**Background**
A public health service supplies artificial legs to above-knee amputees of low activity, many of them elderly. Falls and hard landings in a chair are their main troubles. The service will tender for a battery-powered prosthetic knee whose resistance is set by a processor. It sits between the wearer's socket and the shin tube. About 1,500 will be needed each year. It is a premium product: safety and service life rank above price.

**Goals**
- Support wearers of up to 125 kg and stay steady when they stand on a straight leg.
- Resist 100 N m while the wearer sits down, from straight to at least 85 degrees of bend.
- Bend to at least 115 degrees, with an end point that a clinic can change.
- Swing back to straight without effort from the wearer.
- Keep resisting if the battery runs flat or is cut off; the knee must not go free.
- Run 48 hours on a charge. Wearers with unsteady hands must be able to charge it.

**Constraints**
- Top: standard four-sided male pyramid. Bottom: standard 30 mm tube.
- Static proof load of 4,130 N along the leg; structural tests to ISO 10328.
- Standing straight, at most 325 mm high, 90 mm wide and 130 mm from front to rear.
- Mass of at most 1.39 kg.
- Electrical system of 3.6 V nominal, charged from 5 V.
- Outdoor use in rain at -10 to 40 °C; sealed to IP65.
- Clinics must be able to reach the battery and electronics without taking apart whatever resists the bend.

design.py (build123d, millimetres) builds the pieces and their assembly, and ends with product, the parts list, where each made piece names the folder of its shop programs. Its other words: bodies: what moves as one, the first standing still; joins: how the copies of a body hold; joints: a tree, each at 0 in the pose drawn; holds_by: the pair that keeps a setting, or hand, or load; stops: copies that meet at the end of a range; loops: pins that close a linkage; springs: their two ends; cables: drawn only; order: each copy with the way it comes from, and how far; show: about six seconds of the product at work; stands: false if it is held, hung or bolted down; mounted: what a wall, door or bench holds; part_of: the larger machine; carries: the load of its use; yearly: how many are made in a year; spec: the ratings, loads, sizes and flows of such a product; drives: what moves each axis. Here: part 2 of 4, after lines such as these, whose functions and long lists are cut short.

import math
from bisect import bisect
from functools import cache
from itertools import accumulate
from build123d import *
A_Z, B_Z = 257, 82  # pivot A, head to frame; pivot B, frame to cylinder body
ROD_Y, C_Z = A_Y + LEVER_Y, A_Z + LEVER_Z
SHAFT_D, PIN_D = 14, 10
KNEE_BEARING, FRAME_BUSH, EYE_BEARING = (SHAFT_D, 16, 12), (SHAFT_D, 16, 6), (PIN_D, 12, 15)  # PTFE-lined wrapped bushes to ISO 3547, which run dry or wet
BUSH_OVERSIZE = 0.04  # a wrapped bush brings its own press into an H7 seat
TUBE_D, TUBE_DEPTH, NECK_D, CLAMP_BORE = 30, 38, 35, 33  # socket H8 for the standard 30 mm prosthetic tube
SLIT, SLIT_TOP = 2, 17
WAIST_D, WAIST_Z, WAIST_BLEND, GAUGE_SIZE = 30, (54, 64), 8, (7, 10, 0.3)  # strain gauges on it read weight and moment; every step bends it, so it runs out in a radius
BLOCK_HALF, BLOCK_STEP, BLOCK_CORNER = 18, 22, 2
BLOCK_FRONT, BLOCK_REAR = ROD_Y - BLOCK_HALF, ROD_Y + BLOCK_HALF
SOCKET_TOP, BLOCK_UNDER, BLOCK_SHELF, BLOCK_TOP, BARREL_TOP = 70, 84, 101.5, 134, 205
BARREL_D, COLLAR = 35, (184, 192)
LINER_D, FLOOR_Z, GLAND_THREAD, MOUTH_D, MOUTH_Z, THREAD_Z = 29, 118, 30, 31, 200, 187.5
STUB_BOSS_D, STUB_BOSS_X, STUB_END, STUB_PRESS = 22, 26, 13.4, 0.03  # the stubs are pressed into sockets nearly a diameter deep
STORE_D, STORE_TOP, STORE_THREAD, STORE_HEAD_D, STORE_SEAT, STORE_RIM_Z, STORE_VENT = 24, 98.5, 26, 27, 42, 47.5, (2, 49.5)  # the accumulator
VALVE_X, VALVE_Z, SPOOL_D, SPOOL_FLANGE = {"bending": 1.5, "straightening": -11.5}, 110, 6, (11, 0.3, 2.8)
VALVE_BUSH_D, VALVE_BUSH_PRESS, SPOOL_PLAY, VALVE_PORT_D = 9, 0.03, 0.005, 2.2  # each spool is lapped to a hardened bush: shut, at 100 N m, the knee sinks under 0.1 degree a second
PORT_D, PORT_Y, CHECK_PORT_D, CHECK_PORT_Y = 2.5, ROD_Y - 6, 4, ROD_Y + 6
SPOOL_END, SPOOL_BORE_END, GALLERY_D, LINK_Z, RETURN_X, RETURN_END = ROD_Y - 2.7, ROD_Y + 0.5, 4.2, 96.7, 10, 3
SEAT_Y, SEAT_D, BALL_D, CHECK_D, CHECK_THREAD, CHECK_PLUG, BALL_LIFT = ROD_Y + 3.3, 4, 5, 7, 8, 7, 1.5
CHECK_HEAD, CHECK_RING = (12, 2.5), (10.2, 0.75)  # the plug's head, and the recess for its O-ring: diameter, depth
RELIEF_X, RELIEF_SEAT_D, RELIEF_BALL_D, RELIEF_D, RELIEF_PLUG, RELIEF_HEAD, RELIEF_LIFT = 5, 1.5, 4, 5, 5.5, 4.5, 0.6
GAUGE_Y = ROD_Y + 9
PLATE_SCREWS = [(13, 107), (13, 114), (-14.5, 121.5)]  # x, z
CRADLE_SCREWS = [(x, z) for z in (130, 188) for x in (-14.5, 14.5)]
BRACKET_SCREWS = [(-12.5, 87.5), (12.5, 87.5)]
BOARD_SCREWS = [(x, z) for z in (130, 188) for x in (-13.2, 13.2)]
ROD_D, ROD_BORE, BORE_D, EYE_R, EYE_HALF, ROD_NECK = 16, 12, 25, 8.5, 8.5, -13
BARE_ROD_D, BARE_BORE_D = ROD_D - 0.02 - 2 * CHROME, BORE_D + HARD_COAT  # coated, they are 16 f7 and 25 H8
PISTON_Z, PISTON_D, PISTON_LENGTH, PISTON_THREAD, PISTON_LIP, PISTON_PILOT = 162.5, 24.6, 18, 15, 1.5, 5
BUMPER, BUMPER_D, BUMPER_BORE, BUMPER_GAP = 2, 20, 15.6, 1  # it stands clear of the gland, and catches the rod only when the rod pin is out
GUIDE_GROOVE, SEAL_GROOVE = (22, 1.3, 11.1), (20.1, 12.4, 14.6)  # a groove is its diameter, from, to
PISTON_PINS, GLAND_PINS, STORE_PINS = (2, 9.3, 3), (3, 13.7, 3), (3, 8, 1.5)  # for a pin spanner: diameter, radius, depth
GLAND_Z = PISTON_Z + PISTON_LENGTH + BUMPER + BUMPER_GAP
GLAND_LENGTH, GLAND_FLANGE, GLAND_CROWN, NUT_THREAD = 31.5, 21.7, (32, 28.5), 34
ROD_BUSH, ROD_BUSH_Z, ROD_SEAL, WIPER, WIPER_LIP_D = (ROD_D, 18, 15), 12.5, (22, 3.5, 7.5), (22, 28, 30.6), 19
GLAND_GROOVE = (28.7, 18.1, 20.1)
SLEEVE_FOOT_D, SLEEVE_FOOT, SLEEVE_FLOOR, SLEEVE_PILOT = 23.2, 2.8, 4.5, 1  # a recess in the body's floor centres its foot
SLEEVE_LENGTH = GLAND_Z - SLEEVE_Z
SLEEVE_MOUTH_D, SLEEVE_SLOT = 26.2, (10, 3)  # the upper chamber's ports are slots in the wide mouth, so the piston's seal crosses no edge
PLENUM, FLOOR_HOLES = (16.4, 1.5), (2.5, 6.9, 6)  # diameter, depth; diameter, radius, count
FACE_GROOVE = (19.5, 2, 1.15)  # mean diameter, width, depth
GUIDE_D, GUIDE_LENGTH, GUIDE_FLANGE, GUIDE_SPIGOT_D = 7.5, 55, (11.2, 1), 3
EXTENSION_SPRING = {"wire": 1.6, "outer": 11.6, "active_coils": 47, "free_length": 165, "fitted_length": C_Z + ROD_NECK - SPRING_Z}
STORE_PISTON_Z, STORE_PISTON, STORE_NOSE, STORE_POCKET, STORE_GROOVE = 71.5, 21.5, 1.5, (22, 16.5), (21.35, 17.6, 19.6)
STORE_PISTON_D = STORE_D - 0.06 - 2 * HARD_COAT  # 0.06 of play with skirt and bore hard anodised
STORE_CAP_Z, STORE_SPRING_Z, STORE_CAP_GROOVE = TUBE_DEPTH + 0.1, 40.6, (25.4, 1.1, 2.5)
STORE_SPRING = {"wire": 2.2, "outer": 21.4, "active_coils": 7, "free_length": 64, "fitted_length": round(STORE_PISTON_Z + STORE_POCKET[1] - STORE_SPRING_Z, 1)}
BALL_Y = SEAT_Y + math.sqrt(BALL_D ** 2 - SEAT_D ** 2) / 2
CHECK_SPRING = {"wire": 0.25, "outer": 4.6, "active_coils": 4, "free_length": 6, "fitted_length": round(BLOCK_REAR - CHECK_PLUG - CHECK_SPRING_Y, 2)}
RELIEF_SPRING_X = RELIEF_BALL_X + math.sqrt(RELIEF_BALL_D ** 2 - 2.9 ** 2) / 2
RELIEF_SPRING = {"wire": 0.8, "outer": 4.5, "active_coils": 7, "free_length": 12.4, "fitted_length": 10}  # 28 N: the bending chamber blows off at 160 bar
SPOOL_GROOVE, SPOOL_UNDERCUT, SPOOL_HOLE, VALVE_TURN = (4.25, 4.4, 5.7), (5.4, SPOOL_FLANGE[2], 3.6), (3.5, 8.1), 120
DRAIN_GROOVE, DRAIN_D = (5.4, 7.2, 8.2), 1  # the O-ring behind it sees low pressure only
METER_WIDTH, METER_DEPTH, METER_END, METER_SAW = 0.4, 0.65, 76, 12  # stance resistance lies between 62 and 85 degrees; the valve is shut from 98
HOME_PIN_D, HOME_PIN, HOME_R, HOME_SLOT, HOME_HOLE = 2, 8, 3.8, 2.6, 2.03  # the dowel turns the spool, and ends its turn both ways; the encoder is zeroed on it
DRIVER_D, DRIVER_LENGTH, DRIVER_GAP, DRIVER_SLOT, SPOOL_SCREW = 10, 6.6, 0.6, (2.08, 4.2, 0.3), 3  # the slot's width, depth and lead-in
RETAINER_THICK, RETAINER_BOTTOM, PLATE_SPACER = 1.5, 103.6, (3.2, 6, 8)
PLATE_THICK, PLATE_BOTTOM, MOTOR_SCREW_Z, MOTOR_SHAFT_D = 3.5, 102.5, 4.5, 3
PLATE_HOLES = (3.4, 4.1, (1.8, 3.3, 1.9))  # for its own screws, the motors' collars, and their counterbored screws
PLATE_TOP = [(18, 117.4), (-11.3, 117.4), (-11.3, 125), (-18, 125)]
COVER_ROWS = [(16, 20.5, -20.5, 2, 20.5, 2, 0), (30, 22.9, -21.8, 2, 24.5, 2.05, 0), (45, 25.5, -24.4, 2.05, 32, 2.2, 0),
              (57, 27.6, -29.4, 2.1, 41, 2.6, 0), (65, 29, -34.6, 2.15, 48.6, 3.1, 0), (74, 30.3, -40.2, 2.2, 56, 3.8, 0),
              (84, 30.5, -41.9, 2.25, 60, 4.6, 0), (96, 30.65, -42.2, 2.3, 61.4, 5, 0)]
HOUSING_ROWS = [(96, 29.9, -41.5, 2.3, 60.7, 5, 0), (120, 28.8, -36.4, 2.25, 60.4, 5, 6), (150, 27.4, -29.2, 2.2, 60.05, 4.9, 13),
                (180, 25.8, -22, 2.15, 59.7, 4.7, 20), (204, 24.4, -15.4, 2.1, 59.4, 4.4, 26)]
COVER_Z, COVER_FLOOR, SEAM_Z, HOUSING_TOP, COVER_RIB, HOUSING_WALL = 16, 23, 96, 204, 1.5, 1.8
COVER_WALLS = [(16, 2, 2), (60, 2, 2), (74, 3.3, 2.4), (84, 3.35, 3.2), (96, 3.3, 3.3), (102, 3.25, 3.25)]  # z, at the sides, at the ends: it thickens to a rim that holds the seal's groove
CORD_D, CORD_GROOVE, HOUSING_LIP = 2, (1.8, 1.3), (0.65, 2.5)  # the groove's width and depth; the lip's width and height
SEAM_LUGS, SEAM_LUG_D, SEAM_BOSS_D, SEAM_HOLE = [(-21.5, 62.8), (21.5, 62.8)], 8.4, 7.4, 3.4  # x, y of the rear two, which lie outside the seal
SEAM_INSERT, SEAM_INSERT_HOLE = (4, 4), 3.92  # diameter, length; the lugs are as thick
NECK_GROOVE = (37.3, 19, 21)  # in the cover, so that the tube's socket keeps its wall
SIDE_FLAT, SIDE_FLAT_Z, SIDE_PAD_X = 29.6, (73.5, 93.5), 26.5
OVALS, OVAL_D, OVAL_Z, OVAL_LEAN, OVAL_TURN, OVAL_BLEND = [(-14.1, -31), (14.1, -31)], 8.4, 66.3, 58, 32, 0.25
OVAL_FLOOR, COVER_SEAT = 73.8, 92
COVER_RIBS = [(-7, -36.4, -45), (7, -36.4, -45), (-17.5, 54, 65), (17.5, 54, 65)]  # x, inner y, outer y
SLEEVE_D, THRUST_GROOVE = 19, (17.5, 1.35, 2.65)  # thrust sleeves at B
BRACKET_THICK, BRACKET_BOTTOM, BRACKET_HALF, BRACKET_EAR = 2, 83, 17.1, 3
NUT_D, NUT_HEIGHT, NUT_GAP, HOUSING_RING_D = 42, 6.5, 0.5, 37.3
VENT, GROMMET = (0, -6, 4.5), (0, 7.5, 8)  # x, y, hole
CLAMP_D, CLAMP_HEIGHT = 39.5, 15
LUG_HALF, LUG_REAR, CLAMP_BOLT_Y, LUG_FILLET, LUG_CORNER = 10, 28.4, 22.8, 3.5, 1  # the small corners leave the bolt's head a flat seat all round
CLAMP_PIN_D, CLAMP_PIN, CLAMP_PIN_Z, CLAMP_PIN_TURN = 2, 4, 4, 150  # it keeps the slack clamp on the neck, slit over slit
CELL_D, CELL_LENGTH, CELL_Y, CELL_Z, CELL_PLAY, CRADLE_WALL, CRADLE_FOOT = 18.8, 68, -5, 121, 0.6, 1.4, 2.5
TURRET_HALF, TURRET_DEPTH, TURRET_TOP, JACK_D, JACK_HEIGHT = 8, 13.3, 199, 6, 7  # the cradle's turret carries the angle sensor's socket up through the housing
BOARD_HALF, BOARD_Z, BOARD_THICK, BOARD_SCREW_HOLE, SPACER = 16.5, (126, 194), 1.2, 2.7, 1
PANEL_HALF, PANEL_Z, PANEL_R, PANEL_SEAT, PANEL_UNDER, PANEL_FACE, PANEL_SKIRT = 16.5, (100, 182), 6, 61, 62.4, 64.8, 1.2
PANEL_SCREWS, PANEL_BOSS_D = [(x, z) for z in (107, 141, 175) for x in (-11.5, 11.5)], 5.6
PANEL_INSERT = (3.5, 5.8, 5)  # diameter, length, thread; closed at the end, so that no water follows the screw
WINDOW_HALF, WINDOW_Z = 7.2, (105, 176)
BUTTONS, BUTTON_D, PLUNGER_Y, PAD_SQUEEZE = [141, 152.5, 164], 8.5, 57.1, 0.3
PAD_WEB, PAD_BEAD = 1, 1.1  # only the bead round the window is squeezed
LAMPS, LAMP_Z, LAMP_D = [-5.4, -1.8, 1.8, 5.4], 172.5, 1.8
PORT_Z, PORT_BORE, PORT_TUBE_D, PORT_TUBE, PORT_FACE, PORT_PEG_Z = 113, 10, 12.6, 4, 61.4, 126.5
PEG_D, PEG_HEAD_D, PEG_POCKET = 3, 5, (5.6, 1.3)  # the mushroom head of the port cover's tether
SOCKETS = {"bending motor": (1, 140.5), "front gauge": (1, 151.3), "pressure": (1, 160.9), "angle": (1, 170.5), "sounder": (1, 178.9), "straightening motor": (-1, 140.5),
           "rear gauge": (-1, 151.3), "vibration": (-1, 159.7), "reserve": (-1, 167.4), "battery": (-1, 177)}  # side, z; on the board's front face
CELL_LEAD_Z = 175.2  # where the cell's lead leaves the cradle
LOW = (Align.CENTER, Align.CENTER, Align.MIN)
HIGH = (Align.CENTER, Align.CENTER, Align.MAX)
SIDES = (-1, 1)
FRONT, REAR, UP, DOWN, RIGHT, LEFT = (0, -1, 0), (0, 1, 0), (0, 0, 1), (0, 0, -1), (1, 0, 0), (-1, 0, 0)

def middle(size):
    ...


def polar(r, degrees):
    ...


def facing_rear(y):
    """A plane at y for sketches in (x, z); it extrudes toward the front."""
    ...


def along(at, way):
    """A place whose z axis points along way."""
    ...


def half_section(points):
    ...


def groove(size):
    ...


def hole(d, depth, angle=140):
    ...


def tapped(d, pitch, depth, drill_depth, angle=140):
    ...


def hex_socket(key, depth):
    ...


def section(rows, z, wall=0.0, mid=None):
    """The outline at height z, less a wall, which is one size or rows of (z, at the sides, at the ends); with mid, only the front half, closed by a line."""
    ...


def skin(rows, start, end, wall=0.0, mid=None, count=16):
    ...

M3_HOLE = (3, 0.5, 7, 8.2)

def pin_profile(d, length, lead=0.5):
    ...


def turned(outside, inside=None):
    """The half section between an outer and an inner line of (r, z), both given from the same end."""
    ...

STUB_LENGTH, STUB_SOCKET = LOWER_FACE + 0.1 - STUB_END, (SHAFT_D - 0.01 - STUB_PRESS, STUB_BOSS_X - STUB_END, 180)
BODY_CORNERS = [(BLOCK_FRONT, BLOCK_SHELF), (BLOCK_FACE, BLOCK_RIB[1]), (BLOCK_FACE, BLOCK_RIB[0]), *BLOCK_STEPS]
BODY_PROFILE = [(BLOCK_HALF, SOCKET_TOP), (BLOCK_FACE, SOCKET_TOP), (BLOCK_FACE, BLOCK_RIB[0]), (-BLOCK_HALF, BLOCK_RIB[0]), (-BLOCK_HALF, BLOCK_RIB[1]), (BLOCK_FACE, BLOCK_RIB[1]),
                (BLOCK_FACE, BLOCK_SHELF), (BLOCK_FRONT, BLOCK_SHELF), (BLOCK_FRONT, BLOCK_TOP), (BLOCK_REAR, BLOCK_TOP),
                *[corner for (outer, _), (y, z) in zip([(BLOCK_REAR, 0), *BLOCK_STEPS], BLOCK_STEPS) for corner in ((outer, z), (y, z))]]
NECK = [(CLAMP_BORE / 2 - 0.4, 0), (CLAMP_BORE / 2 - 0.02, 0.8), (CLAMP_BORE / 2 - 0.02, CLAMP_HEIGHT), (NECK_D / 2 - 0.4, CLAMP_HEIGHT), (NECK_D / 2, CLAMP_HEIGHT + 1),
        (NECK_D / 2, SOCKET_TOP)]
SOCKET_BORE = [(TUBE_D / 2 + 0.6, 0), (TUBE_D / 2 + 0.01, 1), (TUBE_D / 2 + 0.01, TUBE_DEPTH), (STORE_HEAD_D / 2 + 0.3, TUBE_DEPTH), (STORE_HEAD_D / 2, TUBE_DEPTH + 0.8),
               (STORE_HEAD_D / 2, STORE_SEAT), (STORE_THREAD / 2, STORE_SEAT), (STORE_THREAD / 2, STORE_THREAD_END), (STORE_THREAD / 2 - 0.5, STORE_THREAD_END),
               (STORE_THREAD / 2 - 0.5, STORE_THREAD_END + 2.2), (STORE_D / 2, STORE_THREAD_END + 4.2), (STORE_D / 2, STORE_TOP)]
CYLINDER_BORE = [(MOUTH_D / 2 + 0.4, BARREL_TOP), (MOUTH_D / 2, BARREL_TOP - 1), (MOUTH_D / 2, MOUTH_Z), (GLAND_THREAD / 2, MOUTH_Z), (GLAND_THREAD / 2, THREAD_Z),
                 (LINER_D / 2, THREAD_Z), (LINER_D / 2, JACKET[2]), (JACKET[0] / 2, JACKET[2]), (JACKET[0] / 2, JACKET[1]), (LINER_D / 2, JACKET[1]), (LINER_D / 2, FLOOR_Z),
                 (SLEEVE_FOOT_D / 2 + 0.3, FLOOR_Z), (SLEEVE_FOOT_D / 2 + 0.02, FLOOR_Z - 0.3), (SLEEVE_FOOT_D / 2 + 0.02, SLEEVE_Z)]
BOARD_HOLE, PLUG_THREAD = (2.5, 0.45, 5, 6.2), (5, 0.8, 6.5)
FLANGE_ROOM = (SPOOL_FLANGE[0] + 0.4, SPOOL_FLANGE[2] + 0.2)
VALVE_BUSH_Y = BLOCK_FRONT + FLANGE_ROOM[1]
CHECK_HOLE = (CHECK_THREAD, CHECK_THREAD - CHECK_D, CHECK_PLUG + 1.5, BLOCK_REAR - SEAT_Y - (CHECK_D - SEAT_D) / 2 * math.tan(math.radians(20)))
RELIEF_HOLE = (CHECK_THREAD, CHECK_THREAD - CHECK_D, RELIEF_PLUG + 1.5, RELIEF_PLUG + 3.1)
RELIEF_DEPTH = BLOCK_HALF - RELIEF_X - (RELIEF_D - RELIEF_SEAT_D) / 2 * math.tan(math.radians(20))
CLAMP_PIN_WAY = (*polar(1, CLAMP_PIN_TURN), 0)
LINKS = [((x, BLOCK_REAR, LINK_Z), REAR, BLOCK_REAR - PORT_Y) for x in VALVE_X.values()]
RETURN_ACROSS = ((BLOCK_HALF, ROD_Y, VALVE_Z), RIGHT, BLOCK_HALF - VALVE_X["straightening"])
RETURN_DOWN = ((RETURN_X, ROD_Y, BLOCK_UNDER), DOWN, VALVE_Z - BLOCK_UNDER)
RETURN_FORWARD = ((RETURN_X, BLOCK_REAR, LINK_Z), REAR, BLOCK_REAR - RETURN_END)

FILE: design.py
PORT_MOUTHS = [((x, y, BLOCK_UNDER), DOWN, LINK_Z + 2 - BLOCK_UNDER) for x in VALVE_X.values() for y in (PORT_Y, CHECK_PORT_Y)]
GALLERIES = [*PORT_MOUTHS, RETURN_DOWN, *LINKS, RETURN_FORWARD]


def make_cylinder_body():
    with BuildPart() as part:
        with BuildSketch(Plane.YZ) as side:
            Polygon(*BODY_PROFILE, align=None)
            fillet([v for v in side.vertices() if (round(v.X, 1), round(v.Y, 1)) in BODY_CORNERS], BLOCK_CORNER)
            with Locations((ROD_Y, middle(COLLAR))):
                Rectangle(BLOCK_REAR - BLOCK_FRONT, COLLAR[1] - COLLAR[0])
        extrude(amount=BLOCK_HALF, both=True)
        with BuildSketch(Plane.XZ):
            Polygon((0, 0), *NECK, (0, SOCKET_TOP), align=None)
            with Locations((WAIST_D / 2 + WAIST_BLEND, middle(WAIST_Z))):
                SlotCenterToCenter(WAIST_Z[1] - WAIST_Z[0], 2 * WAIST_BLEND, rotation=90, mode=Mode.SUBTRACT)
        revolve()
        with Locations((0, ROD_Y, BLOCK_TOP)):
            Cylinder(BARREL_D / 2, BARREL_TOP - BLOCK_TOP, align=LOW)
        with Locations(along((0, 0, B_Z), RIGHT)):
            Cylinder(STUB_BOSS_D / 2, 2 * STUB_BOSS_X)
        # tube socket, accumulator and cylinder
        revolve(turned(SOCKET_BORE), mode=Mode.SUBTRACT)
        revolve(turned(CYLINDER_BORE).moved(Location((0, ROD_Y, 0))), Axis((0, ROD_Y, 0), UP), mode=Mode.SUBTRACT)
        with BuildSketch(facing_rear(NECK_D / 2)):
            SlotOverall(2 * SLIT_TOP, SLIT, rotation=90)
        extrude(amount=4, mode=Mode.SUBTRACT)
        for d, z, way in ((CLAMP_PIN_D + 0.4, CLAMP_PIN_Z, CLAMP_PIN_WAY), (*STORE_VENT, LEFT)):  # the accumulator breathes into the sealed cover
            with Locations(along((0, 0, z), way)):
                Cylinder(d / 2, NECK_D, align=LOW, mode=Mode.SUBTRACT)
        # sockets of the stub shafts
        with Locations(*[along((s * STUB_BOSS_X, 0, B_Z), (s, 0, 0)) for s in SIDES]):
            add(hole(*STUB_SOCKET), mode=Mode.SUBTRACT)
            Cone(SHAFT_D / 2 - 0.1, SHAFT_D / 2 + 0.3, 0.4, align=HIGH, mode=Mode.SUBTRACT)
        # each line has a spool and its bush in front, a ball valve behind, and two ports up to its chamber
        for x in VALVE_X.values():
            with Locations(along((x, BLOCK_FRONT, VALVE_Z), FRONT)):
                add([hole(SPOOL_D + 0.5, SPOOL_BORE_END - BLOCK_FRONT), hole(VALVE_BUSH_D, SPOOL_END - BLOCK_FRONT, 180), hole(*FLANGE_ROOM, 180)], mode=Mode.SUBTRACT)
            with Locations(along((x, VALVE_BUSH_Y, VALVE_Z), FRONT)):
                Cone(VALVE_BUSH_D / 2 - 0.1, VALVE_BUSH_D / 2 + 0.3, 0.4, align=HIGH, mode=Mode.SUBTRACT)
            with Locations(along((x, BLOCK_REAR, VALVE_Z), REAR)):
                add([tapped(*CHECK_HOLE), hole(*CHECK_RING, 180), hole(SEAT_D, BLOCK_REAR - ROD_Y)], mode=Mode.SUBTRACT)
            for y, d in ((PORT_Y, PORT_D), (CHECK_PORT_Y, CHECK_PORT_D)):
                with Locations(along((x, y, BLOCK_UNDER), DOWN)):
                    add(hole(d, FLOOR_Z - BLOCK_UNDER), mode=Mode.SUBTRACT)
        for at, way, depth in (*GALLERIES, RETURN_ACROSS):
            with Locations(along(at, way)):
                add(tapped(*PLUG_THREAD, depth), mode=Mode.SUBTRACT)
        # the relief valve, from the bending line's link into the return, and the pressure sensor
        with Locations(along((BLOCK_HALF, ROD_Y, LINK_Z), RIGHT)):
            add([tapped(*RELIEF_HOLE), hole(*CHECK_RING, 180), hole(RELIEF_D, RELIEF_DEPTH), hole(RELIEF_SEAT_D, BLOCK_HALF - VALVE_X["bending"])], mode=Mode.SUBTRACT)
        with Locations(along((BLOCK_HALF, GAUGE_Y, VALVE_Z), RIGHT)):
            add([tapped(*PLUG_THREAD, 8), hole(2, BLOCK_HALF - VALVE_X["bending"])], mode=Mode.SUBTRACT)
        with Locations(*[along((x, BLOCK_FRONT, z), FRONT) for x, z in PLATE_SCREWS + CRADLE_SCREWS], *[along((x, -BLOCK_HALF, z), FRONT) for x, z in BRACKET_SCREWS]):
            add(tapped(*M3_HOLE), mode=Mode.SUBTRACT)
        with Locations(*[along((x, BLOCK_REAR, z), REAR) for x, z in BOARD_SCREWS]):
            add(tapped(*BOARD_HOLE), mode=Mode.SUBTRACT)
    return part.part


ROD_TIP = PISTON_Z + PISTON_LIP - C_Z  # z from the eye's centre
ROD_STEP, ROD_DOG, EYE_BLANK = PISTON_Z + PISTON_LENGTH - PISTON_PILOT + 0.3 - C_Z, 2.8, 12.2
ROD_PROFILE = [(PISTON_THREAD / 2 - 0.65, ROD_TIP), (PISTON_THREAD / 2 - 0.65, ROD_TIP + ROD_DOG), (PISTON_THREAD / 2, ROD_TIP + ROD_DOG + 0.65), (PISTON_THREAD / 2, ROD_STEP + 1.2),
               (BARE_ROD_D / 2, ROD_STEP + 2.7), (BARE_ROD_D / 2, ROD_NECK), (EYE_BLANK, -4), (EYE_BLANK, EYE_R + 0.5)]


def make_piston_rod():
    """The extension spring lies in its bore. Its tip seats on the piston's lip."""
    with BuildPart() as part:
        revolve(turned(ROD_PROFILE))
        with Locations(along((0, 0, ROD_TIP), DOWN)):
            add(hole(ROD_BORE, ROD_NECK - ROD_TIP), mode=Mode.SUBTRACT)
        with BuildSketch(Plane.YZ):
            Circle(EYE_R)
            Rectangle(2 * EYE_R, -ROD_TIP, align=(Align.CENTER, Align.MAX))
            Circle(EYE_BEARING[1] / 2, mode=Mode.SUBTRACT)
        extrude(amount=EYE_HALF, both=True, mode=Mode.INTERSECT)
        with Locations(*[along((s * EYE_HALF, 0, 0), (s, 0, 0)) for s in SIDES]):
            Cone(EYE_BEARING[1] / 2 - 0.1, EYE_BEARING[1] / 2 + 0.3, 0.4, align=HIGH, mode=Mode.SUBTRACT)
    return part.part


PISTON_STEP, PISTON_RUN_OUT = PISTON_LENGTH - PISTON_PILOT, PISTON_LIP + 1.6
PISTON = (pin_profile(PISTON_D, PISTON_LENGTH, 0.3),
          [(ROD_BORE / 2 + 0.1, 0), (ROD_BORE / 2 + 0.1, PISTON_LIP), (PISTON_THREAD / 2 - 0.5, PISTON_LIP), (PISTON_THREAD / 2 - 0.5, PISTON_RUN_OUT), (PISTON_THREAD / 2, PISTON_RUN_OUT),
           (PISTON_THREAD / 2, PISTON_STEP), (ROD_D / 2 + 0.01, PISTON_STEP), (ROD_D / 2 + 0.01, PISTON_LENGTH - 0.3), (ROD_D / 2 + 0.3, PISTON_LENGTH)])


def make_piston():
    d, radius, depth = PISTON_PINS
    with BuildPart() as part:
        revolve(turned(*PISTON))
        revolve(groove(GUIDE_GROOVE), mode=Mode.SUBTRACT)
        revolve(groove(SEAL_GROOVE), mode=Mode.SUBTRACT)
        with Locations(*[along((s * radius, 0, 0), DOWN) for s in SIDES]):
            add(hole(d, depth), mode=Mode.SUBTRACT)
    return part.part


SLEEVE = ([(SLEEVE_FOOT_D / 2, 0), (SLEEVE_FOOT_D / 2, SLEEVE_FOOT), (LINER_D / 2 - 0.4, SLEEVE_FOOT), (LINER_D / 2 - 0.02, SLEEVE_FOOT + 0.8), (LINER_D / 2 - 0.02, SLEEVE_LENGTH)],
          [(GUIDE_SPIGOT_D / 2, 0), (GUIDE_SPIGOT_D / 2, SLEEVE_FLOOR), (BARE_BORE_D / 2, SLEEVE_FLOOR), (BARE_BORE_D / 2, SLEEVE_LENGTH - SLEEVE_SLOT[1] - 2),
           (SLEEVE_MOUTH_D / 2, SLEEVE_LENGTH - SLEEVE_SLOT[1]), (SLEEVE_MOUTH_D / 2, SLEEVE_LENGTH)])


def make_cylinder_sleeve():
    """Its wall is 2 mm all round, and bears 110 MPa at 160 bar."""
    (mean, width, depth), (d, radius, count) = FACE_GROOVE, FLOOR_HOLES
    with BuildPart() as part:
        revolve(turned(*SLEEVE))
        with BuildSketch():
            Circle((mean + width) / 2)
            Circle((mean - width) / 2, mode=Mode.SUBTRACT)
        extrude(amount=depth, mode=Mode.SUBTRACT)
        Cylinder(PLENUM[0] / 2, PLENUM[1], align=LOW, mode=Mode.SUBTRACT)
        with PolarLocations(radius, count):
            Cylinder(d / 2, SLEEVE_FLOOR, align=LOW, mode=Mode.SUBTRACT)
        with Locations((0, 0, SLEEVE_LENGTH)):
            Box(LINER_D, *SLEEVE_SLOT, align=HIGH, mode=Mode.SUBTRACT)
    return part.part


GUIDE_PROFILE = [(GUIDE_SPIGOT_D / 2 - 0.2, PLENUM[1] - SLEEVE_FLOOR), (GUIDE_SPIGOT_D / 2 + 0.04, PLENUM[1] - SLEEVE_FLOOR + 0.3), (GUIDE_SPIGOT_D / 2 + 0.04, 0), (GUIDE_FLANGE[0] / 2, 0),
                 (GUIDE_FLANGE[0] / 2, GUIDE_FLANGE[1]), (GUIDE_D / 2, GUIDE_FLANGE[1]), (GUIDE_D / 2, GUIDE_LENGTH - 4), (GUIDE_D / 2 - 1, GUIDE_LENGTH)]


def make_spring_guide():
    """It reaches into the rod's bore, so the extension spring is guided all along."""
    with BuildPart() as part:
        revolve(turned(GUIDE_PROFILE))
    return part.part


GLAND_SHOULDER, GLAND_THREAD_Z = MOUTH_Z + 0.5 - GLAND_Z, THREAD_Z + 1 - GLAND_Z
GLAND = ([(LINER_D / 2 - 0.3, 0), (LINER_D / 2 - 0.05, 0.4), (LINER_D / 2 - 0.05, GLAND_THREAD_Z), (GLAND_THREAD / 2, GLAND_THREAD_Z + 0.55),
          (GLAND_THREAD / 2, GLAND_SHOULDER), (MOUTH_D / 2 - 0.04, GLAND_SHOULDER), (MOUTH_D / 2 - 0.04, GLAND_FLANGE), (NUT_THREAD / 2, GLAND_FLANGE),
          (NUT_THREAD / 2, GLAND_CROWN[1] - 1), (GLAND_CROWN[0] / 2, GLAND_CROWN[1]), (GLAND_CROWN[0] / 2, GLAND_LENGTH - 0.4), (GLAND_CROWN[0] / 2 - 0.4, GLAND_LENGTH)],
         [(ROD_D / 2 + 0.45, 0), (ROD_D / 2 + 0.15, 0.3), (ROD_D / 2 + 0.15, ROD_BUSH_Z), (ROD_BUSH[1] / 2, ROD_BUSH_Z), (ROD_BUSH[1] / 2, WIPER[1] - 0.5),
          (WIPER_LIP_D / 2, WIPER[1]), (WIPER_LIP_D / 2, GLAND_LENGTH)])
GLAND_RELIEF = (GLAND_THREAD - 1.4, GLAND_SHOULDER - 2, GLAND_SHOULDER)


def make_gland():
    d, radius, depth = GLAND_PINS
    with BuildPart() as part:
        revolve(turned(*GLAND))
        revolve(groove(GLAND_RELIEF), mode=Mode.SUBTRACT)
        revolve(groove(GLAND_GROOVE), mode=Mode.SUBTRACT)
        for size, start, end in (ROD_SEAL, WIPER):  # both lie in closed grooves
            with Locations((0, 0, start)):
                Cylinder(size / 2, end - start, align=LOW, mode=Mode.SUBTRACT)
        with Locations(*[(s * radius, 0, GLAND_LENGTH) for s in SIDES]):
            add(hole(d, depth), mode=Mode.SUBTRACT)
    return part.part


def make_extension_bumper():
    with BuildPart() as part:
        Cylinder(BUMPER_D / 2, BUMPER, align=LOW)
        Hole(BUMPER_BORE / 2)
    return part.part


STORE_PISTON_PROFILES = ([*pin_profile(STORE_PISTON_D, STORE_PISTON, 0.4), (4, STORE_PISTON), (4, STORE_PISTON + STORE_NOSE)],
                         [(STORE_POCKET[0] / 2 + 0.4, 0), (STORE_POCKET[0] / 2, 0.4), (STORE_POCKET[0] / 2, STORE_POCKET[1]), (0, STORE_POCKET[1]), (0, STORE_PISTON + STORE_NOSE)])


def make_accumulator_piston():
    with BuildPart() as part:
        revolve(turned(*STORE_PISTON_PROFILES))
        revolve(groove(STORE_GROOVE), mode=Mode.SUBTRACT)
    return part.part


STORE_HEAD, STORE_FLOOR, STORE_RIM = (z - STORE_CAP_Z for z in (STORE_SEAT, STORE_SPRING_Z, STORE_RIM_Z))
STORE_CAP = ([(STORE_HEAD_D / 2 - 0.04, 0), (STORE_HEAD_D / 2 - 0.04, STORE_HEAD), (STORE_THREAD / 2, STORE_HEAD), (STORE_THREAD / 2, STORE_RIM - 0.7), (STORE_THREAD / 2 - 0.7, STORE_RIM)],
             [(0, 0), (0, STORE_FLOOR), (STORE_POCKET[0] / 2, STORE_FLOOR), (STORE_POCKET[0] / 2, STORE_RIM)])
STORE_RELIEF = (STORE_THREAD - 1.4, STORE_HEAD, STORE_HEAD + 1.5)


def make_accumulator_cap():
    """A closed cup that keeps the tube's water off the spring. Its rim stops the piston."""
    d, radius, depth = STORE_PINS
    with BuildPart() as part:
        revolve(half_section([(0, 0), *STORE_CAP[0], *STORE_CAP[1][:0:-1]]))
        revolve(groove(STORE_RELIEF), mode=Mode.SUBTRACT)
        revolve(groove(STORE_CAP_GROOVE), mode=Mode.SUBTRACT)
        with Locations(*[along((s * radius, 0, 0), DOWN) for s in SIDES]):
            add(hole(d, depth, 180), mode=Mode.SUBTRACT)
    return part.part


def spring_tube(spring):
    return turned([(spring["outer"] / 2, 0), (spring["outer"] / 2, spring["fitted_length"])],
                  [(spring["outer"] / 2 - spring["wire"], 0), (spring["outer"] / 2 - spring["wire"], spring["fitted_length"])])


def make_accumulator_spring():
    with BuildPart() as part:
        revolve(spring_tube(STORE_SPRING))
    return part.part


def make_check_spring():
    with BuildPart() as part:
        revolve(spring_tube(CHECK_SPRING))
    return part.part


def make_extension_spring():
    with BuildPart() as part:
        revolve(spring_tube(EXTENSION_SPRING))
    return part.part


def make_relief_spring():
    with BuildPart() as part:
        revolve(spring_tube(RELIEF_SPRING))
    return part.part


def plug_profile(head, length):
    """z runs inward from the face that the head seals on."""
    r = CHECK_HEAD[0] / 2
    return [(r - 0.4, -head), (r, 0.4 - head), (r, 0), (CHECK_THREAD / 2, 0), (CHECK_THREAD / 2, length - 0.7), (CHECK_THREAD / 2 - 0.7, length)]


CHECK_PIN = BLOCK_REAR - BALL_Y - BALL_D / 2 - BALL_LIFT  # the pin guides the spring and limits the ball's lift
CHECK_PLUG_PROFILE = [*plug_profile(CHECK_HEAD[1], CHECK_PLUG), (1.7, CHECK_PLUG), (1.7, CHECK_PIN - 0.3), (1.4, CHECK_PIN)]
CHECK_KEY, CHECK_RELIEF = (3, 2.2), (CHECK_THREAD - 1.3, 0, 1.5)
RELIEF_POCKET = (RELIEF_SPRING["outer"] + 0.2, RELIEF_SPRING_X + RELIEF_SPRING["fitted_length"] - BLOCK_HALF + RELIEF_PLUG)


def make_check_plug():
    with BuildPart() as part:
        revolve(turned(CHECK_PLUG_PROFILE))
        revolve(groove(CHECK_RELIEF), mode=Mode.SUBTRACT)
        with Locations(along((0, 0, -CHECK_HEAD[1]), DOWN)):
            add(hex_socket(*CHECK_KEY), mode=Mode.SUBTRACT)
    return part.part

def make_relief_plug():
    with BuildPart() as part:
        revolve(turned(plug_profile(RELIEF_HEAD, RELIEF_PLUG)))
        revolve(groove(CHECK_RELIEF), mode=Mode.SUBTRACT)
        with Locations((0, 0, RELIEF_PLUG)):
            add(hole(*RELIEF_POCKET, 180), mode=Mode.SUBTRACT)
        with Locations(along((0, 0, -RELIEF_HEAD), DOWN)):
            add(hex_socket(*CHECK_KEY), mode=Mode.SUBTRACT)
    return part.part


SPOOL_LENGTH, SPOOL_PORT = SPOOL_END - BLOCK_FRONT, PORT_Y - BLOCK_FRONT
SPOOL_HEAD = [(1, 0.05), (1, SPOOL_FLANGE[1]), (SPOOL_FLANGE[0] / 2, SPOOL_FLANGE[1]), (SPOOL_FLANGE[0] / 2, SPOOL_FLANGE[2])]  # the pip bears on the retainer
SPOOL_STEM = [((SPOOL_D - SPOOL_PLAY) / 2, SPOOL_FLANGE[2]), *pin_profile(SPOOL_D - SPOOL_PLAY, SPOOL_LENGTH, 0.3)[2:]]
VALVE_BUSH_LENGTH = SPOOL_END - VALVE_BUSH_Y
VALVE_BUSH = (pin_profile(VALVE_BUSH_D + VALVE_BUSH_PRESS, VALVE_BUSH_LENGTH, 0.3), [(SPOOL_D / 2 + 0.4, 0), (SPOOL_D / 2, 0.7), (SPOOL_D / 2, VALVE_BUSH_LENGTH)])


def make_valve_bush():
    """The mandrel that presses it home clocks it by its ports."""
    # Its bore is lapped once more in the body
    with BuildPart() as part:
        revolve(turned(*VALVE_BUSH))
        with Locations(along((0, 0, PORT_Y - VALVE_BUSH_Y), RIGHT)):
            Cylinder(VALVE_PORT_D / 2, 2 * VALVE_BUSH_D, mode=Mode.SUBTRACT)
    return part.part


def meter_path():
    """Start, middle and end of the arc on which a saw's centre cuts a metering groove. The groove's depth falls evenly from the hole's edge to nothing."""
    start = math.degrees(math.asin(VALVE_PORT_D / SPOOL_D))
    floor = [Vector(polar(SPOOL_D / 2 - METER_DEPTH * (1 - t), -start - t * (METER_END - start))) for t in (0, 0.5, 1)]
    centre = Edge.make_three_point_arc(*floor).arc_center
    return [p + (p - centre).normalized() * METER_SAW / 2 for p in floor]


def make_valve_spool():
    """A cross hole passes the full flow; the two tapering grooves that trail it meter as the spool turns shut."""
    with BuildPart() as part:
        revolve(turned([*SPOOL_HEAD, *SPOOL_STEM]))
        for size in (SPOOL_UNDERCUT, SPOOL_GROOVE, DRAIN_GROOVE):
            revolve(groove(size), mode=Mode.SUBTRACT)
        with Locations((0, 0, SPOOL_LENGTH)):
            add(hole(*SPOOL_HOLE), mode=Mode.SUBTRACT)
        for z, d in ((SPOOL_PORT, VALVE_PORT_D), (middle(DRAIN_GROOVE), DRAIN_D)):
            with Locations(along((0, 0, z), RIGHT)):
                Cylinder(d / 2, SPOOL_D, mode=Mode.SUBTRACT)
        with BuildSketch(Plane.XY.offset(SPOOL_PORT)):
            SlotArc(Edge.make_three_point_arc(*meter_path()), METER_SAW)
        cut = extrude(amount=METER_WIDTH / 2, both=True, mode=Mode.PRIVATE)
        with PolarLocations(0, 2):
            add(cut, mode=Mode.SUBTRACT)
        with Locations((-HOME_R, 0, 0)):
            Cylinder(HOME_HOLE / 2, SPOOL_FLANGE[2], align=LOW, mode=Mode.SUBTRACT)
    return part.part


def make_valve_driver():
    """Its slot turns the home pin and leaves the spool free to find its own centre."""
    width, depth, lead_in = DRIVER_SLOT
    with BuildPart() as part:
        Cylinder(DRIVER_D / 2, DRIVER_LENGTH, align=LOW)
        Hole(MOTOR_SHAFT_D / 2 + 0.025)
        for grow, deep, taper in ((0, depth, 0), (lead_in, lead_in, 45)):
            with BuildSketch(Plane.XY.offset(DRIVER_LENGTH)):
                with Locations((-HOME_R - 1.7, 0)):
                    SlotCenterToCenter(4, width + 2 * grow)
            extrude(amount=-deep, taper=taper, mode=Mode.SUBTRACT)
        with Locations(along((0, 0, SPOOL_SCREW), RIGHT)):
            Cylinder(1, DRIVER_D, align=LOW, mode=Mode.SUBTRACT)
    return part.part


def plate_outline(bottom):
    with BuildSketch() as sketch:
        Polygon(*[(x, z - VALVE_Z) for x, z in [(-BLOCK_HALF, bottom), (BLOCK_HALF, bottom), *PLATE_TOP]], align=None)
        fillet(sketch.vertices(), 2.2)
    return sketch.sketch


def make_spool_retainer():
    """It holds the spools in. The dowels run clear of the flanks of its slots, whose ends stop them. z = 0 lies on the cylinder body."""
    short = math.degrees((HOME_SLOT - HOME_PIN_D) / 2 / HOME_R)
    with BuildPart() as part:
        with BuildSketch():
            add(plate_outline(RETAINER_BOTTOM))
            with Locations(*[(x, z - VALVE_Z) for x, z in PLATE_SCREWS]):
                Circle(PLATE_SPACER[0] / 2, mode=Mode.SUBTRACT)
            for x in VALVE_X.values():
                turn = Edge.make_three_point_arc(*[Vector(x, 0) + Vector(polar(HOME_R, -90 - t)) for t in (short, VALVE_TURN / 2, VALVE_TURN - short)])
                SlotArc(turn, HOME_SLOT, mode=Mode.SUBTRACT)
        extrude(amount=RETAINER_THICK)
    return part.part


def make_motor_plate():
    """z = 0 lies on the spacers."""
    screw, collar, (motor_screw, head, head_depth) = PLATE_HOLES
    with BuildPart() as part:
        extrude(plate_outline(PLATE_BOTTOM), PLATE_THICK)
        with Locations(*[(x, z - VALVE_Z) for x, z in PLATE_SCREWS]):
            Hole(screw / 2)
        with Locations(*[(x, 0) for x in VALVE_X.values()]):
            Hole(collar / 2)
        with Locations(*[along((x, s * MOTOR_SCREW_Z, 0), DOWN) for x in VALVE_X.values() for s in SIDES]):
            CounterBoreHole(motor_screw / 2, head / 2, head_depth)
    return part.part


def clamp_outline():
    with BuildSketch() as sketch:
        Circle(CLAMP_D / 2)
        Rectangle(2 * LUG_HALF, LUG_REAR, align=(Align.CENTER, Align.MIN))
        fillet([v for v in sketch.vertices() if abs(abs(v.X) - LUG_HALF) < 0.01 and v.Y < CLAMP_BOLT_Y], LUG_FILLET)
        fillet(sketch.vertices().group_by(Axis.Y)[-1], LUG_CORNER)
    return sketch.sketch


def make_tube_clamp():
    with BuildPart() as part:
        extrude(clamp_outline(), CLAMP_HEIGHT)
        Hole(CLAMP_BORE / 2)
        chamfer([e for e in part.edges() if e.bounding_box().size.Z < 0.01], 0.3)
        with Locations((0, LUG_REAR, 0)):
            Box(SLIT, LUG_REAR, CLAMP_HEIGHT, align=LOW, mode=Mode.SUBTRACT)
        with Locations(along((0, CLAMP_BOLT_Y, CLAMP_HEIGHT / 2), (1, 0, 0))):
            Cylinder(3.3, LUG_HALF, align=LOW, mode=Mode.SUBTRACT)
            Cylinder(3, LUG_HALF + 0.5, align=HIGH, mode=Mode.SUBTRACT)
        with Locations(along((LUG_HALF, CLAMP_BOLT_Y, CLAMP_HEIGHT / 2), (1, 0, 0))):
            Cylinder(5.25, 6, align=LOW, mode=Mode.SUBTRACT)
        with Locations(along((0, 0, CLAMP_PIN_Z), CLAMP_PIN_WAY)):
            Cylinder(CLAMP_PIN_D / 2, CLAMP_D, align=LOW, mode=Mode.SUBTRACT)
    return part.part


# Covers

def seam_lugs(way):
    """From the seam, up or down."""
    with BuildPart() as part:
        with BuildSketch(Plane.XY.offset(SEAM_Z)):
            with Locations(*[(x, y - 4) for x, y in SEAM_LUGS]):
                SlotCenterToCenter(8, SEAM_LUG_D, rotation=90)
        extrude(amount=way * SEAM_INSERT[1], taper=1)
    return part.part


def cord_line(inset=0):
    """It runs under the middle of the housing's wall."""
    return section(HOUSING_ROWS, SEAM_Z, HOUSING_WALL / 2 + inset)


@cache
def cover_skin():
    low, high = SIDE_FLAT_Z
    with BuildPart() as part:
        add(skin(COVER_ROWS, COVER_Z, SEAM_Z, count=32))
        fillet(part.edges().group_by(Axis.Z)[0], 0.8)
        with Locations(*[(s * (SIDE_FLAT + 5), 0, low) for s in SIDES]):
            Box(10, 90, high - low, align=LOW, mode=Mode.SUBTRACT)
        pocket = revolve(turned([(OVAL_D / 2 + 0.2, OVAL_FLOOR - 25), (OVAL_D / 2 - 0.1, OVAL_FLOOR), (3.15, OVAL_FLOOR), (2.95, COVER_SEAT)]), mode=Mode.PRIVATE)
        with Locations(*[Location((x, y), 90) for x, y in OVALS]):
            add(pocket, mode=Mode.SUBTRACT)
        fillet([e for e in part.edges(Select.LAST) if e.geom_type == GeomType.BSPLINE], OVAL_BLEND)
        add(seam_lugs(-1))
    return part.part


@cache
def cover_seats():
    """The cord's groove, and the holes for the rear inserts."""
    width, depth = CORD_GROOVE
    with BuildPart() as part:
        extrude(Face(cord_line(-width / 2), [cord_line(width / 2)]), depth, dir=DOWN)
        with Locations(*[(x, y, SEAM_Z) for x, y in SEAM_LUGS]):
            Cylinder(SEAM_INSERT_HOLE / 2, SEAM_INSERT[1], align=HIGH)
    return part.part


@cache
def cover_room():
    with BuildPart() as part:
        add(skin(COVER_ROWS, COVER_FLOOR, SEAM_Z + 6, COVER_WALLS, count=24))
        boss = revolve(turned([(6.7, OVAL_FLOOR - 24), (6.2, OVAL_FLOOR + 2), (5, OVAL_FLOOR + 4), (4.7, SEAM_Z)]), mode=Mode.PRIVATE)
        with Locations(*[Location((x, y), 90) for x, y in OVALS]):
            add(boss, mode=Mode.SUBTRACT)
        with Locations(*[(x, y, COVER_SEAT) for x, y in OVALS]):
            Cylinder(SEAM_HOLE / 2, SEAM_Z - COVER_SEAT, align=LOW)
        with Locations((0, 0, COVER_FLOOR - 0.8)):  # lead-in for the neck
            Cone(NECK_D / 2, NECK_D / 2 + 0.6, 1, align=LOW)
        with BuildSketch(Plane.XY.offset(SEAM_Z)):  # pads round the holes at B
            with Locations(*[(s * (SIDE_PAD_X + 3), 0) for s in SIDES]):
                Rectangle(6, SLEEVE_D + 5)
        extrude(amount=-40, taper=-0.6, mode=Mode.SUBTRACT)
        for x, inner, outer in COVER_RIBS:
            with BuildSketch(Plane.XY.offset(SEAM_Z)):
                with Locations((x, (inner + outer) / 2)):
                    Rectangle(COVER_RIB, abs(outer - inner))
            extrude(amount=-28, taper=-0.6, mode=Mode.SUBTRACT)
    return part.part


@cache
def cover_tabs():
    """The ribs go on above the seam and locate the housing."""
    with BuildPart() as part:
        for x, inner, outer in COVER_RIBS:
            with BuildSketch(Plane.XY.offset(SEAM_Z)):
                with Locations((x, (inner + outer) / 2)):
                    Rectangle(COVER_RIB, abs(outer - inner))
            extrude(amount=3.5, taper=1)
        add(skin(HOUSING_ROWS, SEAM_Z - 1, SEAM_Z + 5, HOUSING_WALL + 0.2, count=3), mode=Mode.INTERSECT)
    return part.part


def cover_neck():
    with BuildPart() as part:
        Cone(NECK_D / 2 + 0.3, NECK_D / 2 + 0.07, COVER_FLOOR + 1, align=LOW)
    return part.part


def cover_pivot_hole(side):
    """With a lead-in for the thrust sleeve's O-ring."""
    r = SLEEVE_D / 2
    with BuildPart() as part:
        bore = revolve(turned([(r, SIDE_PAD_X - 1), (r + 0.04, SIDE_FLAT - 0.6), (r + 0.4, SIDE_FLAT + 0.1), (r + 0.5, SIDE_FLAT + 4)]), mode=Mode.PRIVATE)
        with Locations(along((0, 0, B_Z), (side, 0, 0))):
            add(bore)
    return part.part


def make_lower_cover():
    with BuildPart() as part:
        add(cover_skin())
        add(cover_room(), mode=Mode.SUBTRACT)
        add(cover_tabs())
        add([cover_neck(), cover_seats(), *map(cover_pivot_hole, SIDES)], mode=Mode.SUBTRACT)
        with Locations((0, 0, NECK_GROOVE[1])):
            Cylinder(NECK_GROOVE[0] / 2, NECK_GROOVE[2] - NECK_GROOVE[1], align=LOW, mode=Mode.SUBTRACT)
    return part.part


def make_screw_plug():
    """Its slanted face lies just under the cover's; the stem grips in the screw's counterbore."""
    with BuildPart() as part:
        Cylinder(OVAL_D / 2, 20, align=HIGH)
        split(bisect_by=Plane((0, 0, OVAL_Z - OVAL_FLOOR), z_dir=(0, math.sin(math.radians(OVAL_LEAN)), math.cos(math.radians(OVAL_LEAN)))))
        Cone(3.45, 3.25, 2.6, align=LOW)
    return part.part


def make_cover_bracket():
    """Its foot is clamped between the front bosses of cover and housing, and holds both to the cylinder body."""
    t, back = BRACKET_THICK, -BLOCK_HALF
    tip = OVALS[0][1] - BRACKET_EAR
    with BuildPart() as part:
        with BuildSketch(Plane.YZ):
            with BuildLine():
                FilletPolyline((back, BRACKET_BOTTOM), (back, SEAM_Z + t), (tip, SEAM_Z + t), radius=2 * t)
                FilletPolyline((back - t, BRACKET_BOTTOM), (back - t, SEAM_Z), (tip, SEAM_Z), radius=t)
                Line((back, BRACKET_BOTTOM), (back - t, BRACKET_BOTTOM))
                Line((tip, SEAM_Z), (tip, SEAM_Z + t))
            make_face()
        extrude(amount=BRACKET_HALF, both=True)
        fillet(part.edges().filter_by(Axis.Z).group_by(Axis.Y)[0], BRACKET_EAR)
        fillet(part.edges().filter_by(Axis.Y).group_by(Axis.Z)[0], 2)
        with Locations(*[(x, y, SEAM_Z) for x, y in OVALS]):
            Cylinder(SEAM_HOLE / 2, t, align=LOW, mode=Mode.SUBTRACT)
        with Locations(*[along((x, back, z), (0, 1, 0)) for x, z in BRACKET_SCREWS]):
            Cylinder(1.7, t, align=HIGH, mode=Mode.SUBTRACT)
    return part.part


def panel_outline(y, inset=0):
    with BuildSketch(facing_rear(y)) as sketch:
        with Locations((0, sum(PANEL_Z) / 2)):
            RectangleRounded(2 * (PANEL_HALF - inset), PANEL_Z[1] - PANEL_Z[0] - 2 * inset, PANEL_R - inset)
    return sketch.sketch


def window_outline(y, grow=0):
    with BuildSketch(facing_rear(y)) as sketch:
        with Locations((0, sum(WINDOW_Z) / 2)):
            RectangleRounded(2 * (WINDOW_HALF + grow), WINDOW_Z[1] - WINDOW_Z[0] + 2 * grow, 3 + grow)
    return sketch.sketch


@cache
def housing_skin():
    with BuildPart() as part:
        add(skin(HOUSING_ROWS, SEAM_Z, HOUSING_TOP, count=8))
        fillet(part.edges().group_by(Axis.Z)[-1], 3.5)
        add(skin(HOUSING_ROWS, SEAM_Z, SEAM_Z + HOUSING_LIP[1], -HOUSING_LIP[0], count=2))
        add(seam_lugs(1))
        with Locations(*[(x, y, SEAM_Z) for x, y in SEAM_LUGS]):
            Cylinder(SEAM_HOLE / 2, SEAM_INSERT[1], align=LOW, mode=Mode.SUBTRACT)
        extrude(panel_outline(PANEL_SEAT), 3, taper=-3)
        with Locations(*[along((x, PANEL_SEAT, z), (0, 1, 0)) for x, z in PANEL_SCREWS]):
            Cone(PANEL_BOSS_D / 2, PANEL_BOSS_D / 2 - 0.05, PANEL_UNDER - PANEL_SEAT, align=LOW)
        with Locations((0, ROD_Y, HOUSING_TOP)):
            Cylinder(HOUSING_RING_D / 2, 2, align=HIGH, mode=Mode.SUBTRACT)
    return part.part


@cache
def housing_room():
    with BuildPart() as part:
        add(skin(HOUSING_ROWS, SEAM_Z - 2, HOUSING_TOP - HOUSING_WALL, HOUSING_WALL, count=8))
        fillet(part.edges().group_by(Axis.Z)[-1], 1.5)
        with Locations((0, ROD_Y, HOUSING_TOP - 3.6)):
            Cone(20.2, 20.5, 3, align=LOW, mode=Mode.SUBTRACT)
        with Locations((0, ROD_Y, HOUSING_TOP - 2)):
            Cylinder(BARREL_D / 2 + 0.15, 3, align=HIGH)
        outside, bore = SEAM_BOSS_D / 2, SEAM_INSERT_HOLE / 2
        boss = revolve(turned([(outside, 0), (outside + 0.45, 50)], [(bore, 0), (bore, SEAM_INSERT[1] + 1), (bore - 0.4, 50)]), mode=Mode.PRIVATE)
        with Locations(*[(x, y, SEAM_Z + BRACKET_THICK) for x, y in OVALS]):  # the front bosses are tubes that run up into the sloping wall
            add(boss, mode=Mode.SUBTRACT)
        for x, y, d in (VENT, GROMMET):
            with Locations((x, y, HOUSING_TOP)):
                Cylinder(d / 2, 3, align=HIGH)
    return part.part


@cache
def housing_openings():
    with BuildPart() as part:
        extrude(window_outline(PANEL_SEAT), 5, taper=1.5)
        with Locations(*[along((x, PANEL_UNDER, z), (0, 1, 0)) for x, z in PANEL_SCREWS]):
            Cylinder(PANEL_INSERT[0] / 2 - 0.04, 6, align=HIGH)
    return part.part


def make_housing():
    with BuildPart() as part:
        add(housing_skin())
        add(housing_room(), mode=Mode.SUBTRACT)
        add(housing_openings(), mode=Mode.SUBTRACT)
    return part.part


NUT_RECESS = BARREL_TOP - HOUSING_TOP - NUT_GAP
HOUSING_NUT = (pin_profile(NUT_D, NUT_HEIGHT, 0.6),
               [(BARREL_D / 2 + 0.15, 0), (BARREL_D / 2 + 0.15, NUT_RECESS), (NUT_THREAD / 2, NUT_RECESS), (NUT_THREAD / 2, NUT_HEIGHT)])


def make_housing_nut():
    """It seats on the barrel and keeps the housing's O-ring in; the housing is free to grow under it."""
    with BuildPart() as part:
        revolve(turned(*HOUSING_NUT))  # knurled outside
    return part.part


def panel_keys():
    """x, z and diameter of the buttons and of the battery indicator's light pipes."""
    return [*[(0, z, BUTTON_D) for z in BUTTONS], *[(x, LAMP_Z, LAMP_D) for x in LAMPS]]


def make_rear_cover():
    with BuildPart() as part:
        extrude(panel_outline(PANEL_SEAT + 0.1), PANEL_SEAT + 0.1 - PANEL_FACE, taper=3)
        fillet(part.edges().group_by(Axis.Y)[-1], 1)
        extrude(panel_outline(PANEL_UNDER, PANEL_SKIRT), 2, mode=Mode.SUBTRACT)
        with Locations(along((0, PANEL_UNDER, PORT_Z), (0, 1, 0))):
            Cone(PORT_TUBE_D / 2 - 0.1, PORT_TUBE_D / 2, PORT_TUBE, align=HIGH)
        with Locations(along((0, PANEL_FACE, PORT_Z), (0, 1, 0))):
            Cone(PORT_BORE / 2, PORT_BORE / 2 + 0.06, PANEL_FACE - PANEL_UNDER + PORT_TUBE, align=HIGH, mode=Mode.SUBTRACT)
        for x, z, d in [*panel_keys(), (0, PORT_PEG_Z, PEG_D - 0.3)]:
            with Locations(along((x, PANEL_FACE, z), (0, 1, 0))):
                Cylinder(d / 2 + 0.15, PANEL_FACE - PANEL_UNDER, align=HIGH, mode=Mode.SUBTRACT)
        with Locations(along((0, PANEL_UNDER, PORT_PEG_Z), (0, 1, 0))):
            Cylinder(PEG_POCKET[0] / 2, PEG_POCKET[1], align=LOW, mode=Mode.SUBTRACT)
        with Locations(*[along((x, PANEL_FACE, z), (0, 1, 0)) for x, z in PANEL_SCREWS]):
            CounterSinkHole(1.2, 2.25, PANEL_FACE - PANEL_UNDER, 90)
    return part.part


def make_button_pad():
    with BuildPart() as part:
        extrude(window_outline(PANEL_UNDER, 0.2 + PAD_BEAD), PANEL_UNDER - PANEL_SEAT + PAD_SQUEEZE)
        extrude(window_outline(PANEL_UNDER, 0.2), PANEL_UNDER - PANEL_SEAT + PAD_SQUEEZE, mode=Mode.SUBTRACT)
        extrude(panel_outline(PANEL_UNDER, PANEL_SKIRT + 0.2), PAD_WEB)
        for x, z, d in panel_keys():
            with Locations(along((x, PANEL_UNDER, z), (0, 1, 0))):
                Cylinder(d / 2, PANEL_FACE - PANEL_UNDER + (1.2 if d == BUTTON_D else 0), align=LOW)
        fillet(part.edges().group_by(Axis.Y)[-1], 0.9)
        with Locations(*[along((0, PLUNGER_Y, z), (0, 1, 0)) for z in BUTTONS]):
            Cone(1.4, 2, PANEL_UNDER - PLUNGER_Y, align=LOW)
        with Locations(*[along((x, PLUNGER_Y - 1, LAMP_Z), (0, 1, 0)) for x in LAMPS]):  # light pipes
            Cone(LAMP_D / 2, LAMP_D / 2 + 0.2, PANEL_UNDER - PLUNGER_Y + 1, align=LOW)
        for x, z, d in [*[(x, z, PANEL_BOSS_D) for x, z in PANEL_SCREWS], (0, PORT_Z, PORT_TUBE_D - 0.8)]:  # it is stretched round the port's tube
            with Locations(along((x, PANEL_SEAT, z), (0, 1, 0))):
                Cylinder(d / 2, 4, mode=Mode.SUBTRACT)
    return part.part


def make_port_cover():
    with BuildPart() as part:
        with BuildSketch(facing_rear(PANEL_FACE)):
            with Locations((0, PORT_Z)):
                Circle(PORT_BORE / 2 + 2)
            with Locations((0, (PORT_Z + PORT_PEG_Z - 7) / 2)):  # the tether, and a tab for a fingernail
                SlotCenterToCenter(PORT_PEG_Z - PORT_Z + 7, 5, rotation=90)
        extrude(amount=-1.2)
        neck = PANEL_FACE - PANEL_UNDER - PEG_POCKET[1]
        peg = [(PEG_D / 2 + 0.05, 0), (PEG_D / 2 + 0.05, neck), (PEG_HEAD_D / 2, neck), (PEG_HEAD_D / 2, neck + 0.6), (PEG_D / 2, neck + 1.2)]
        for z, side in ((PORT_Z, [(PORT_BORE / 2 + 0.15, 0), (PORT_BORE / 2 + 0.15, 2.5)]), (PORT_PEG_Z, peg)):
            stud = revolve(turned(side), mode=Mode.PRIVATE)
            with Locations(along((0, PANEL_FACE, z), (0, -1, 0))):
                add(stud)
    return part.part


def cradle_hood(wall):
    """The hood over the cell, open to the rear; with no wall, the room in it."""
    radius, reach = CELL_D / 2 + 0.1 + wall, BLOCK_FRONT - CELL_Y
    lean = reach * math.tan(math.radians(1))
    with BuildPart() as part:
        with BuildSketch(Plane.XY.offset(CELL_Z - 5)):
            with BuildLine():
                ThreePointArc((-radius, CELL_Y), (0, CELL_Y - radius), (radius, CELL_Y))
                Polyline((radius, CELL_Y), (radius + lean, BLOCK_FRONT), (-radius - lean, BLOCK_FRONT), (-radius, CELL_Y))
            make_face()
        extrude(amount=CELL_LENGTH + 10)
        with BuildSketch(facing_rear(BLOCK_FRONT)):
            with Locations((0, CELL_Z + CELL_LENGTH / 2)):
                Rectangle(40, CELL_LENGTH + 2 * (CELL_PLAY + wall))
        extrude(amount=reach + radius + 1, taper=1, mode=Mode.INTERSECT)
        with BuildSketch(facing_rear(BLOCK_FRONT)):
            with Locations((0, TURRET_TOP - CRADLE_WALL + wall)):
                Rectangle(2 * (TURRET_HALF + wall), 15, align=(Align.CENTER, Align.MAX))
        extrude(amount=TURRET_DEPTH + wall, taper=1)
    return part.part


def make_battery_cradle():
    with BuildPart() as part:
        add(cradle_hood(CRADLE_WALL))
        with BuildSketch(facing_rear(BLOCK_FRONT)):
            with Locations(*[(0, z) for x, z in CRADLE_SCREWS if x > 0]):
                SlotOverall(2 * BLOCK_HALF, 7)
        extrude(amount=CRADLE_FOOT, taper=2)
        add(cradle_hood(0), mode=Mode.SUBTRACT)
        with Locations(*[along((x, BLOCK_FRONT, z), (0, 1, 0)) for x, z in CRADLE_SCREWS]):
            Cylinder(1.7, CRADLE_FOOT, align=HIGH, mode=Mode.SUBTRACT)
        with BuildSketch(facing_rear(BLOCK_FRONT)):  # notches for the leads of the cell and the socket
            with Locations(*[(side * CELL_D / 2, z) for side, z in ((-1, CELL_LEAD_Z), SOCKETS["angle"])]):
                Rectangle(8, 7)
        extrude(amount=12, taper=3, mode=Mode.SUBTRACT)
        with BuildSketch(Plane.XY.offset(TURRET_TOP)):
            with Locations((0, GROMMET[1] + 10)):
                SlotCenterToCenter(20, 5.2, rotation=90)
        extrude(amount=-2 * CRADLE_WALL, mode=Mode.SUBTRACT)
    return part.part


def board_outline():
    with BuildSketch() as sketch:
        RectangleRounded(2 * BOARD_HALF, BOARD_Z[1] - BOARD_Z[0], 2)
    return sketch.sketch


def on_main_board(x, z):
    return -x, z - sum(BOARD_Z) / 2


def make_main_board():
    with BuildPart() as part:
        extrude(board_outline(), BOARD_THICK)
        with Locations(*[on_main_board(x, z) for x, z in BOARD_SCREWS]):
            Hole(BOARD_SCREW_HOLE / 2)
    return part.part


# Bought parts

def make_ring(bore, outside, length):
    with BuildPart() as part:
        Cylinder(outside / 2, length, align=LOW)
        Hole(bore / 2)
    return part.part


def make_bearing(size):
    return make_ring(size[0] + 0.03, size[1] + BUSH_OVERSIZE, size[2])


def make_o_ring(bore, cord):
    with BuildPart() as part:
        Torus((bore + cord) / 2, cord / 2)
    return part.part


def make_lip_seal(size, grip):
    """A U-cup on the rod; its hollow faces z = 0."""
    outside, length = size[0] / 2 + 0.15, size[2] - size[1]
    inside = ROD_D / 2 - grip
    with BuildPart() as part:
        revolve(half_section([(inside, 0), (inside + 1.1, 0), (inside + 1.5, length / 2), (outside - 1.3, length / 2), (outside - 0.9, 0), (outside, 0),
                              (outside - 0.15, length), (inside + grip + 0.05, length)]))
    return part.part


def shank(d, length, point=0.12):
    return [(0, -length), (d / 2 - point * d, -length), (d / 2, point * d - length), (d / 2, 0)]


def make_screw(d, length, head_d, head, key, dome=False):
    with BuildPart() as part:
        top = [(head_d / 2, 0.15 * head), (0.46 * head_d, 0.4 * head), (0.27 * head_d, head)] if dome else [(head_d / 2, 0.9 * head), (head_d / 2 - 0.1 * head, head)]
        revolve(half_section([*shank(d, length), (head_d / 2, 0), *top, (0, head)]))
        with BuildSketch(Plane.XY.offset(head)):
            RegularPolygon(key / 2, 6, major_radius=False)
        extrude(amount=-0.55 * head, mode=Mode.SUBTRACT)
    return part.part


def make_set_screw(d, length, key):
    with BuildPart() as part:
        revolve(half_section([*shank(d, length), (0, 0)]))
        with BuildSketch():
            RegularPolygon(key / 2, 6, major_radius=False)
        extrude(amount=-0.39 * length, mode=Mode.SUBTRACT)
    return part.part


def make_countersunk_screw(d, length, head_d, key):
    with BuildPart() as part:
        revolve(half_section([*shank(d, length)[:3], (d / 2, (d - head_d) / 2), (head_d / 2, 0), (0, 0)]))
        with BuildSketch():
            RegularPolygon(key / 2, 6, major_radius=False)
        extrude(amount=-0.45 * d, mode=Mode.SUBTRACT)
    return part.part


def make_tapping_screw(d, length):
    top = 0.83 * d
    with BuildPart() as part:
        revolve(half_section([(0, -length), (0.1 * d, -length), (d / 2, 0.8 * d - length), (d / 2, 0), (0.95 * d, 0), (0.95 * d, 0.48 * d), (0.62 * d, top), (0, top)]))
        with BuildSketch(Plane.XY.offset(top)):
            Rectangle(d, 0.22 * d)
            Rectangle(0.22 * d, d)
        extrude(amount=-0.4 * d, mode=Mode.SUBTRACT)
    return part.part


def make_dowel(d, length):
    with BuildPart() as part:
        revolve(turned(pin_profile(d, length, 0.1 * d)))
    return part.part


def make_panel_insert():
    with BuildPart() as part:
        Cylinder(PANEL_INSERT[0] / 2, PANEL_INSERT[1], align=HIGH)
        Cylinder(1, PANEL_INSERT[2], align=HIGH, mode=Mode.SUBTRACT)
    return part.part


def make_seam_insert():
    with BuildPart() as part:
        Cylinder(SEAM_INSERT[0] / 2, SEAM_INSERT[1], align=HIGH)
        Hole(1.5)
    return part.part


def make_seam_cord():
    """Unsqueezed, on the floor of its groove."""
    with BuildPart() as part:
        for half in cord_line().edges():
            with BuildSketch(*[Plane(half @ (k / 30) + (0, 0, CORD_D / 2 - CORD_GROOVE[1]), x_dir=UP, z_dir=half % (k / 30)) for k in range(31)]):
                Circle(CORD_D / 2)
            loft()
    return part.part


def make_ball(d):
    with BuildPart() as part:
        Sphere(d / 2)
    return part.part
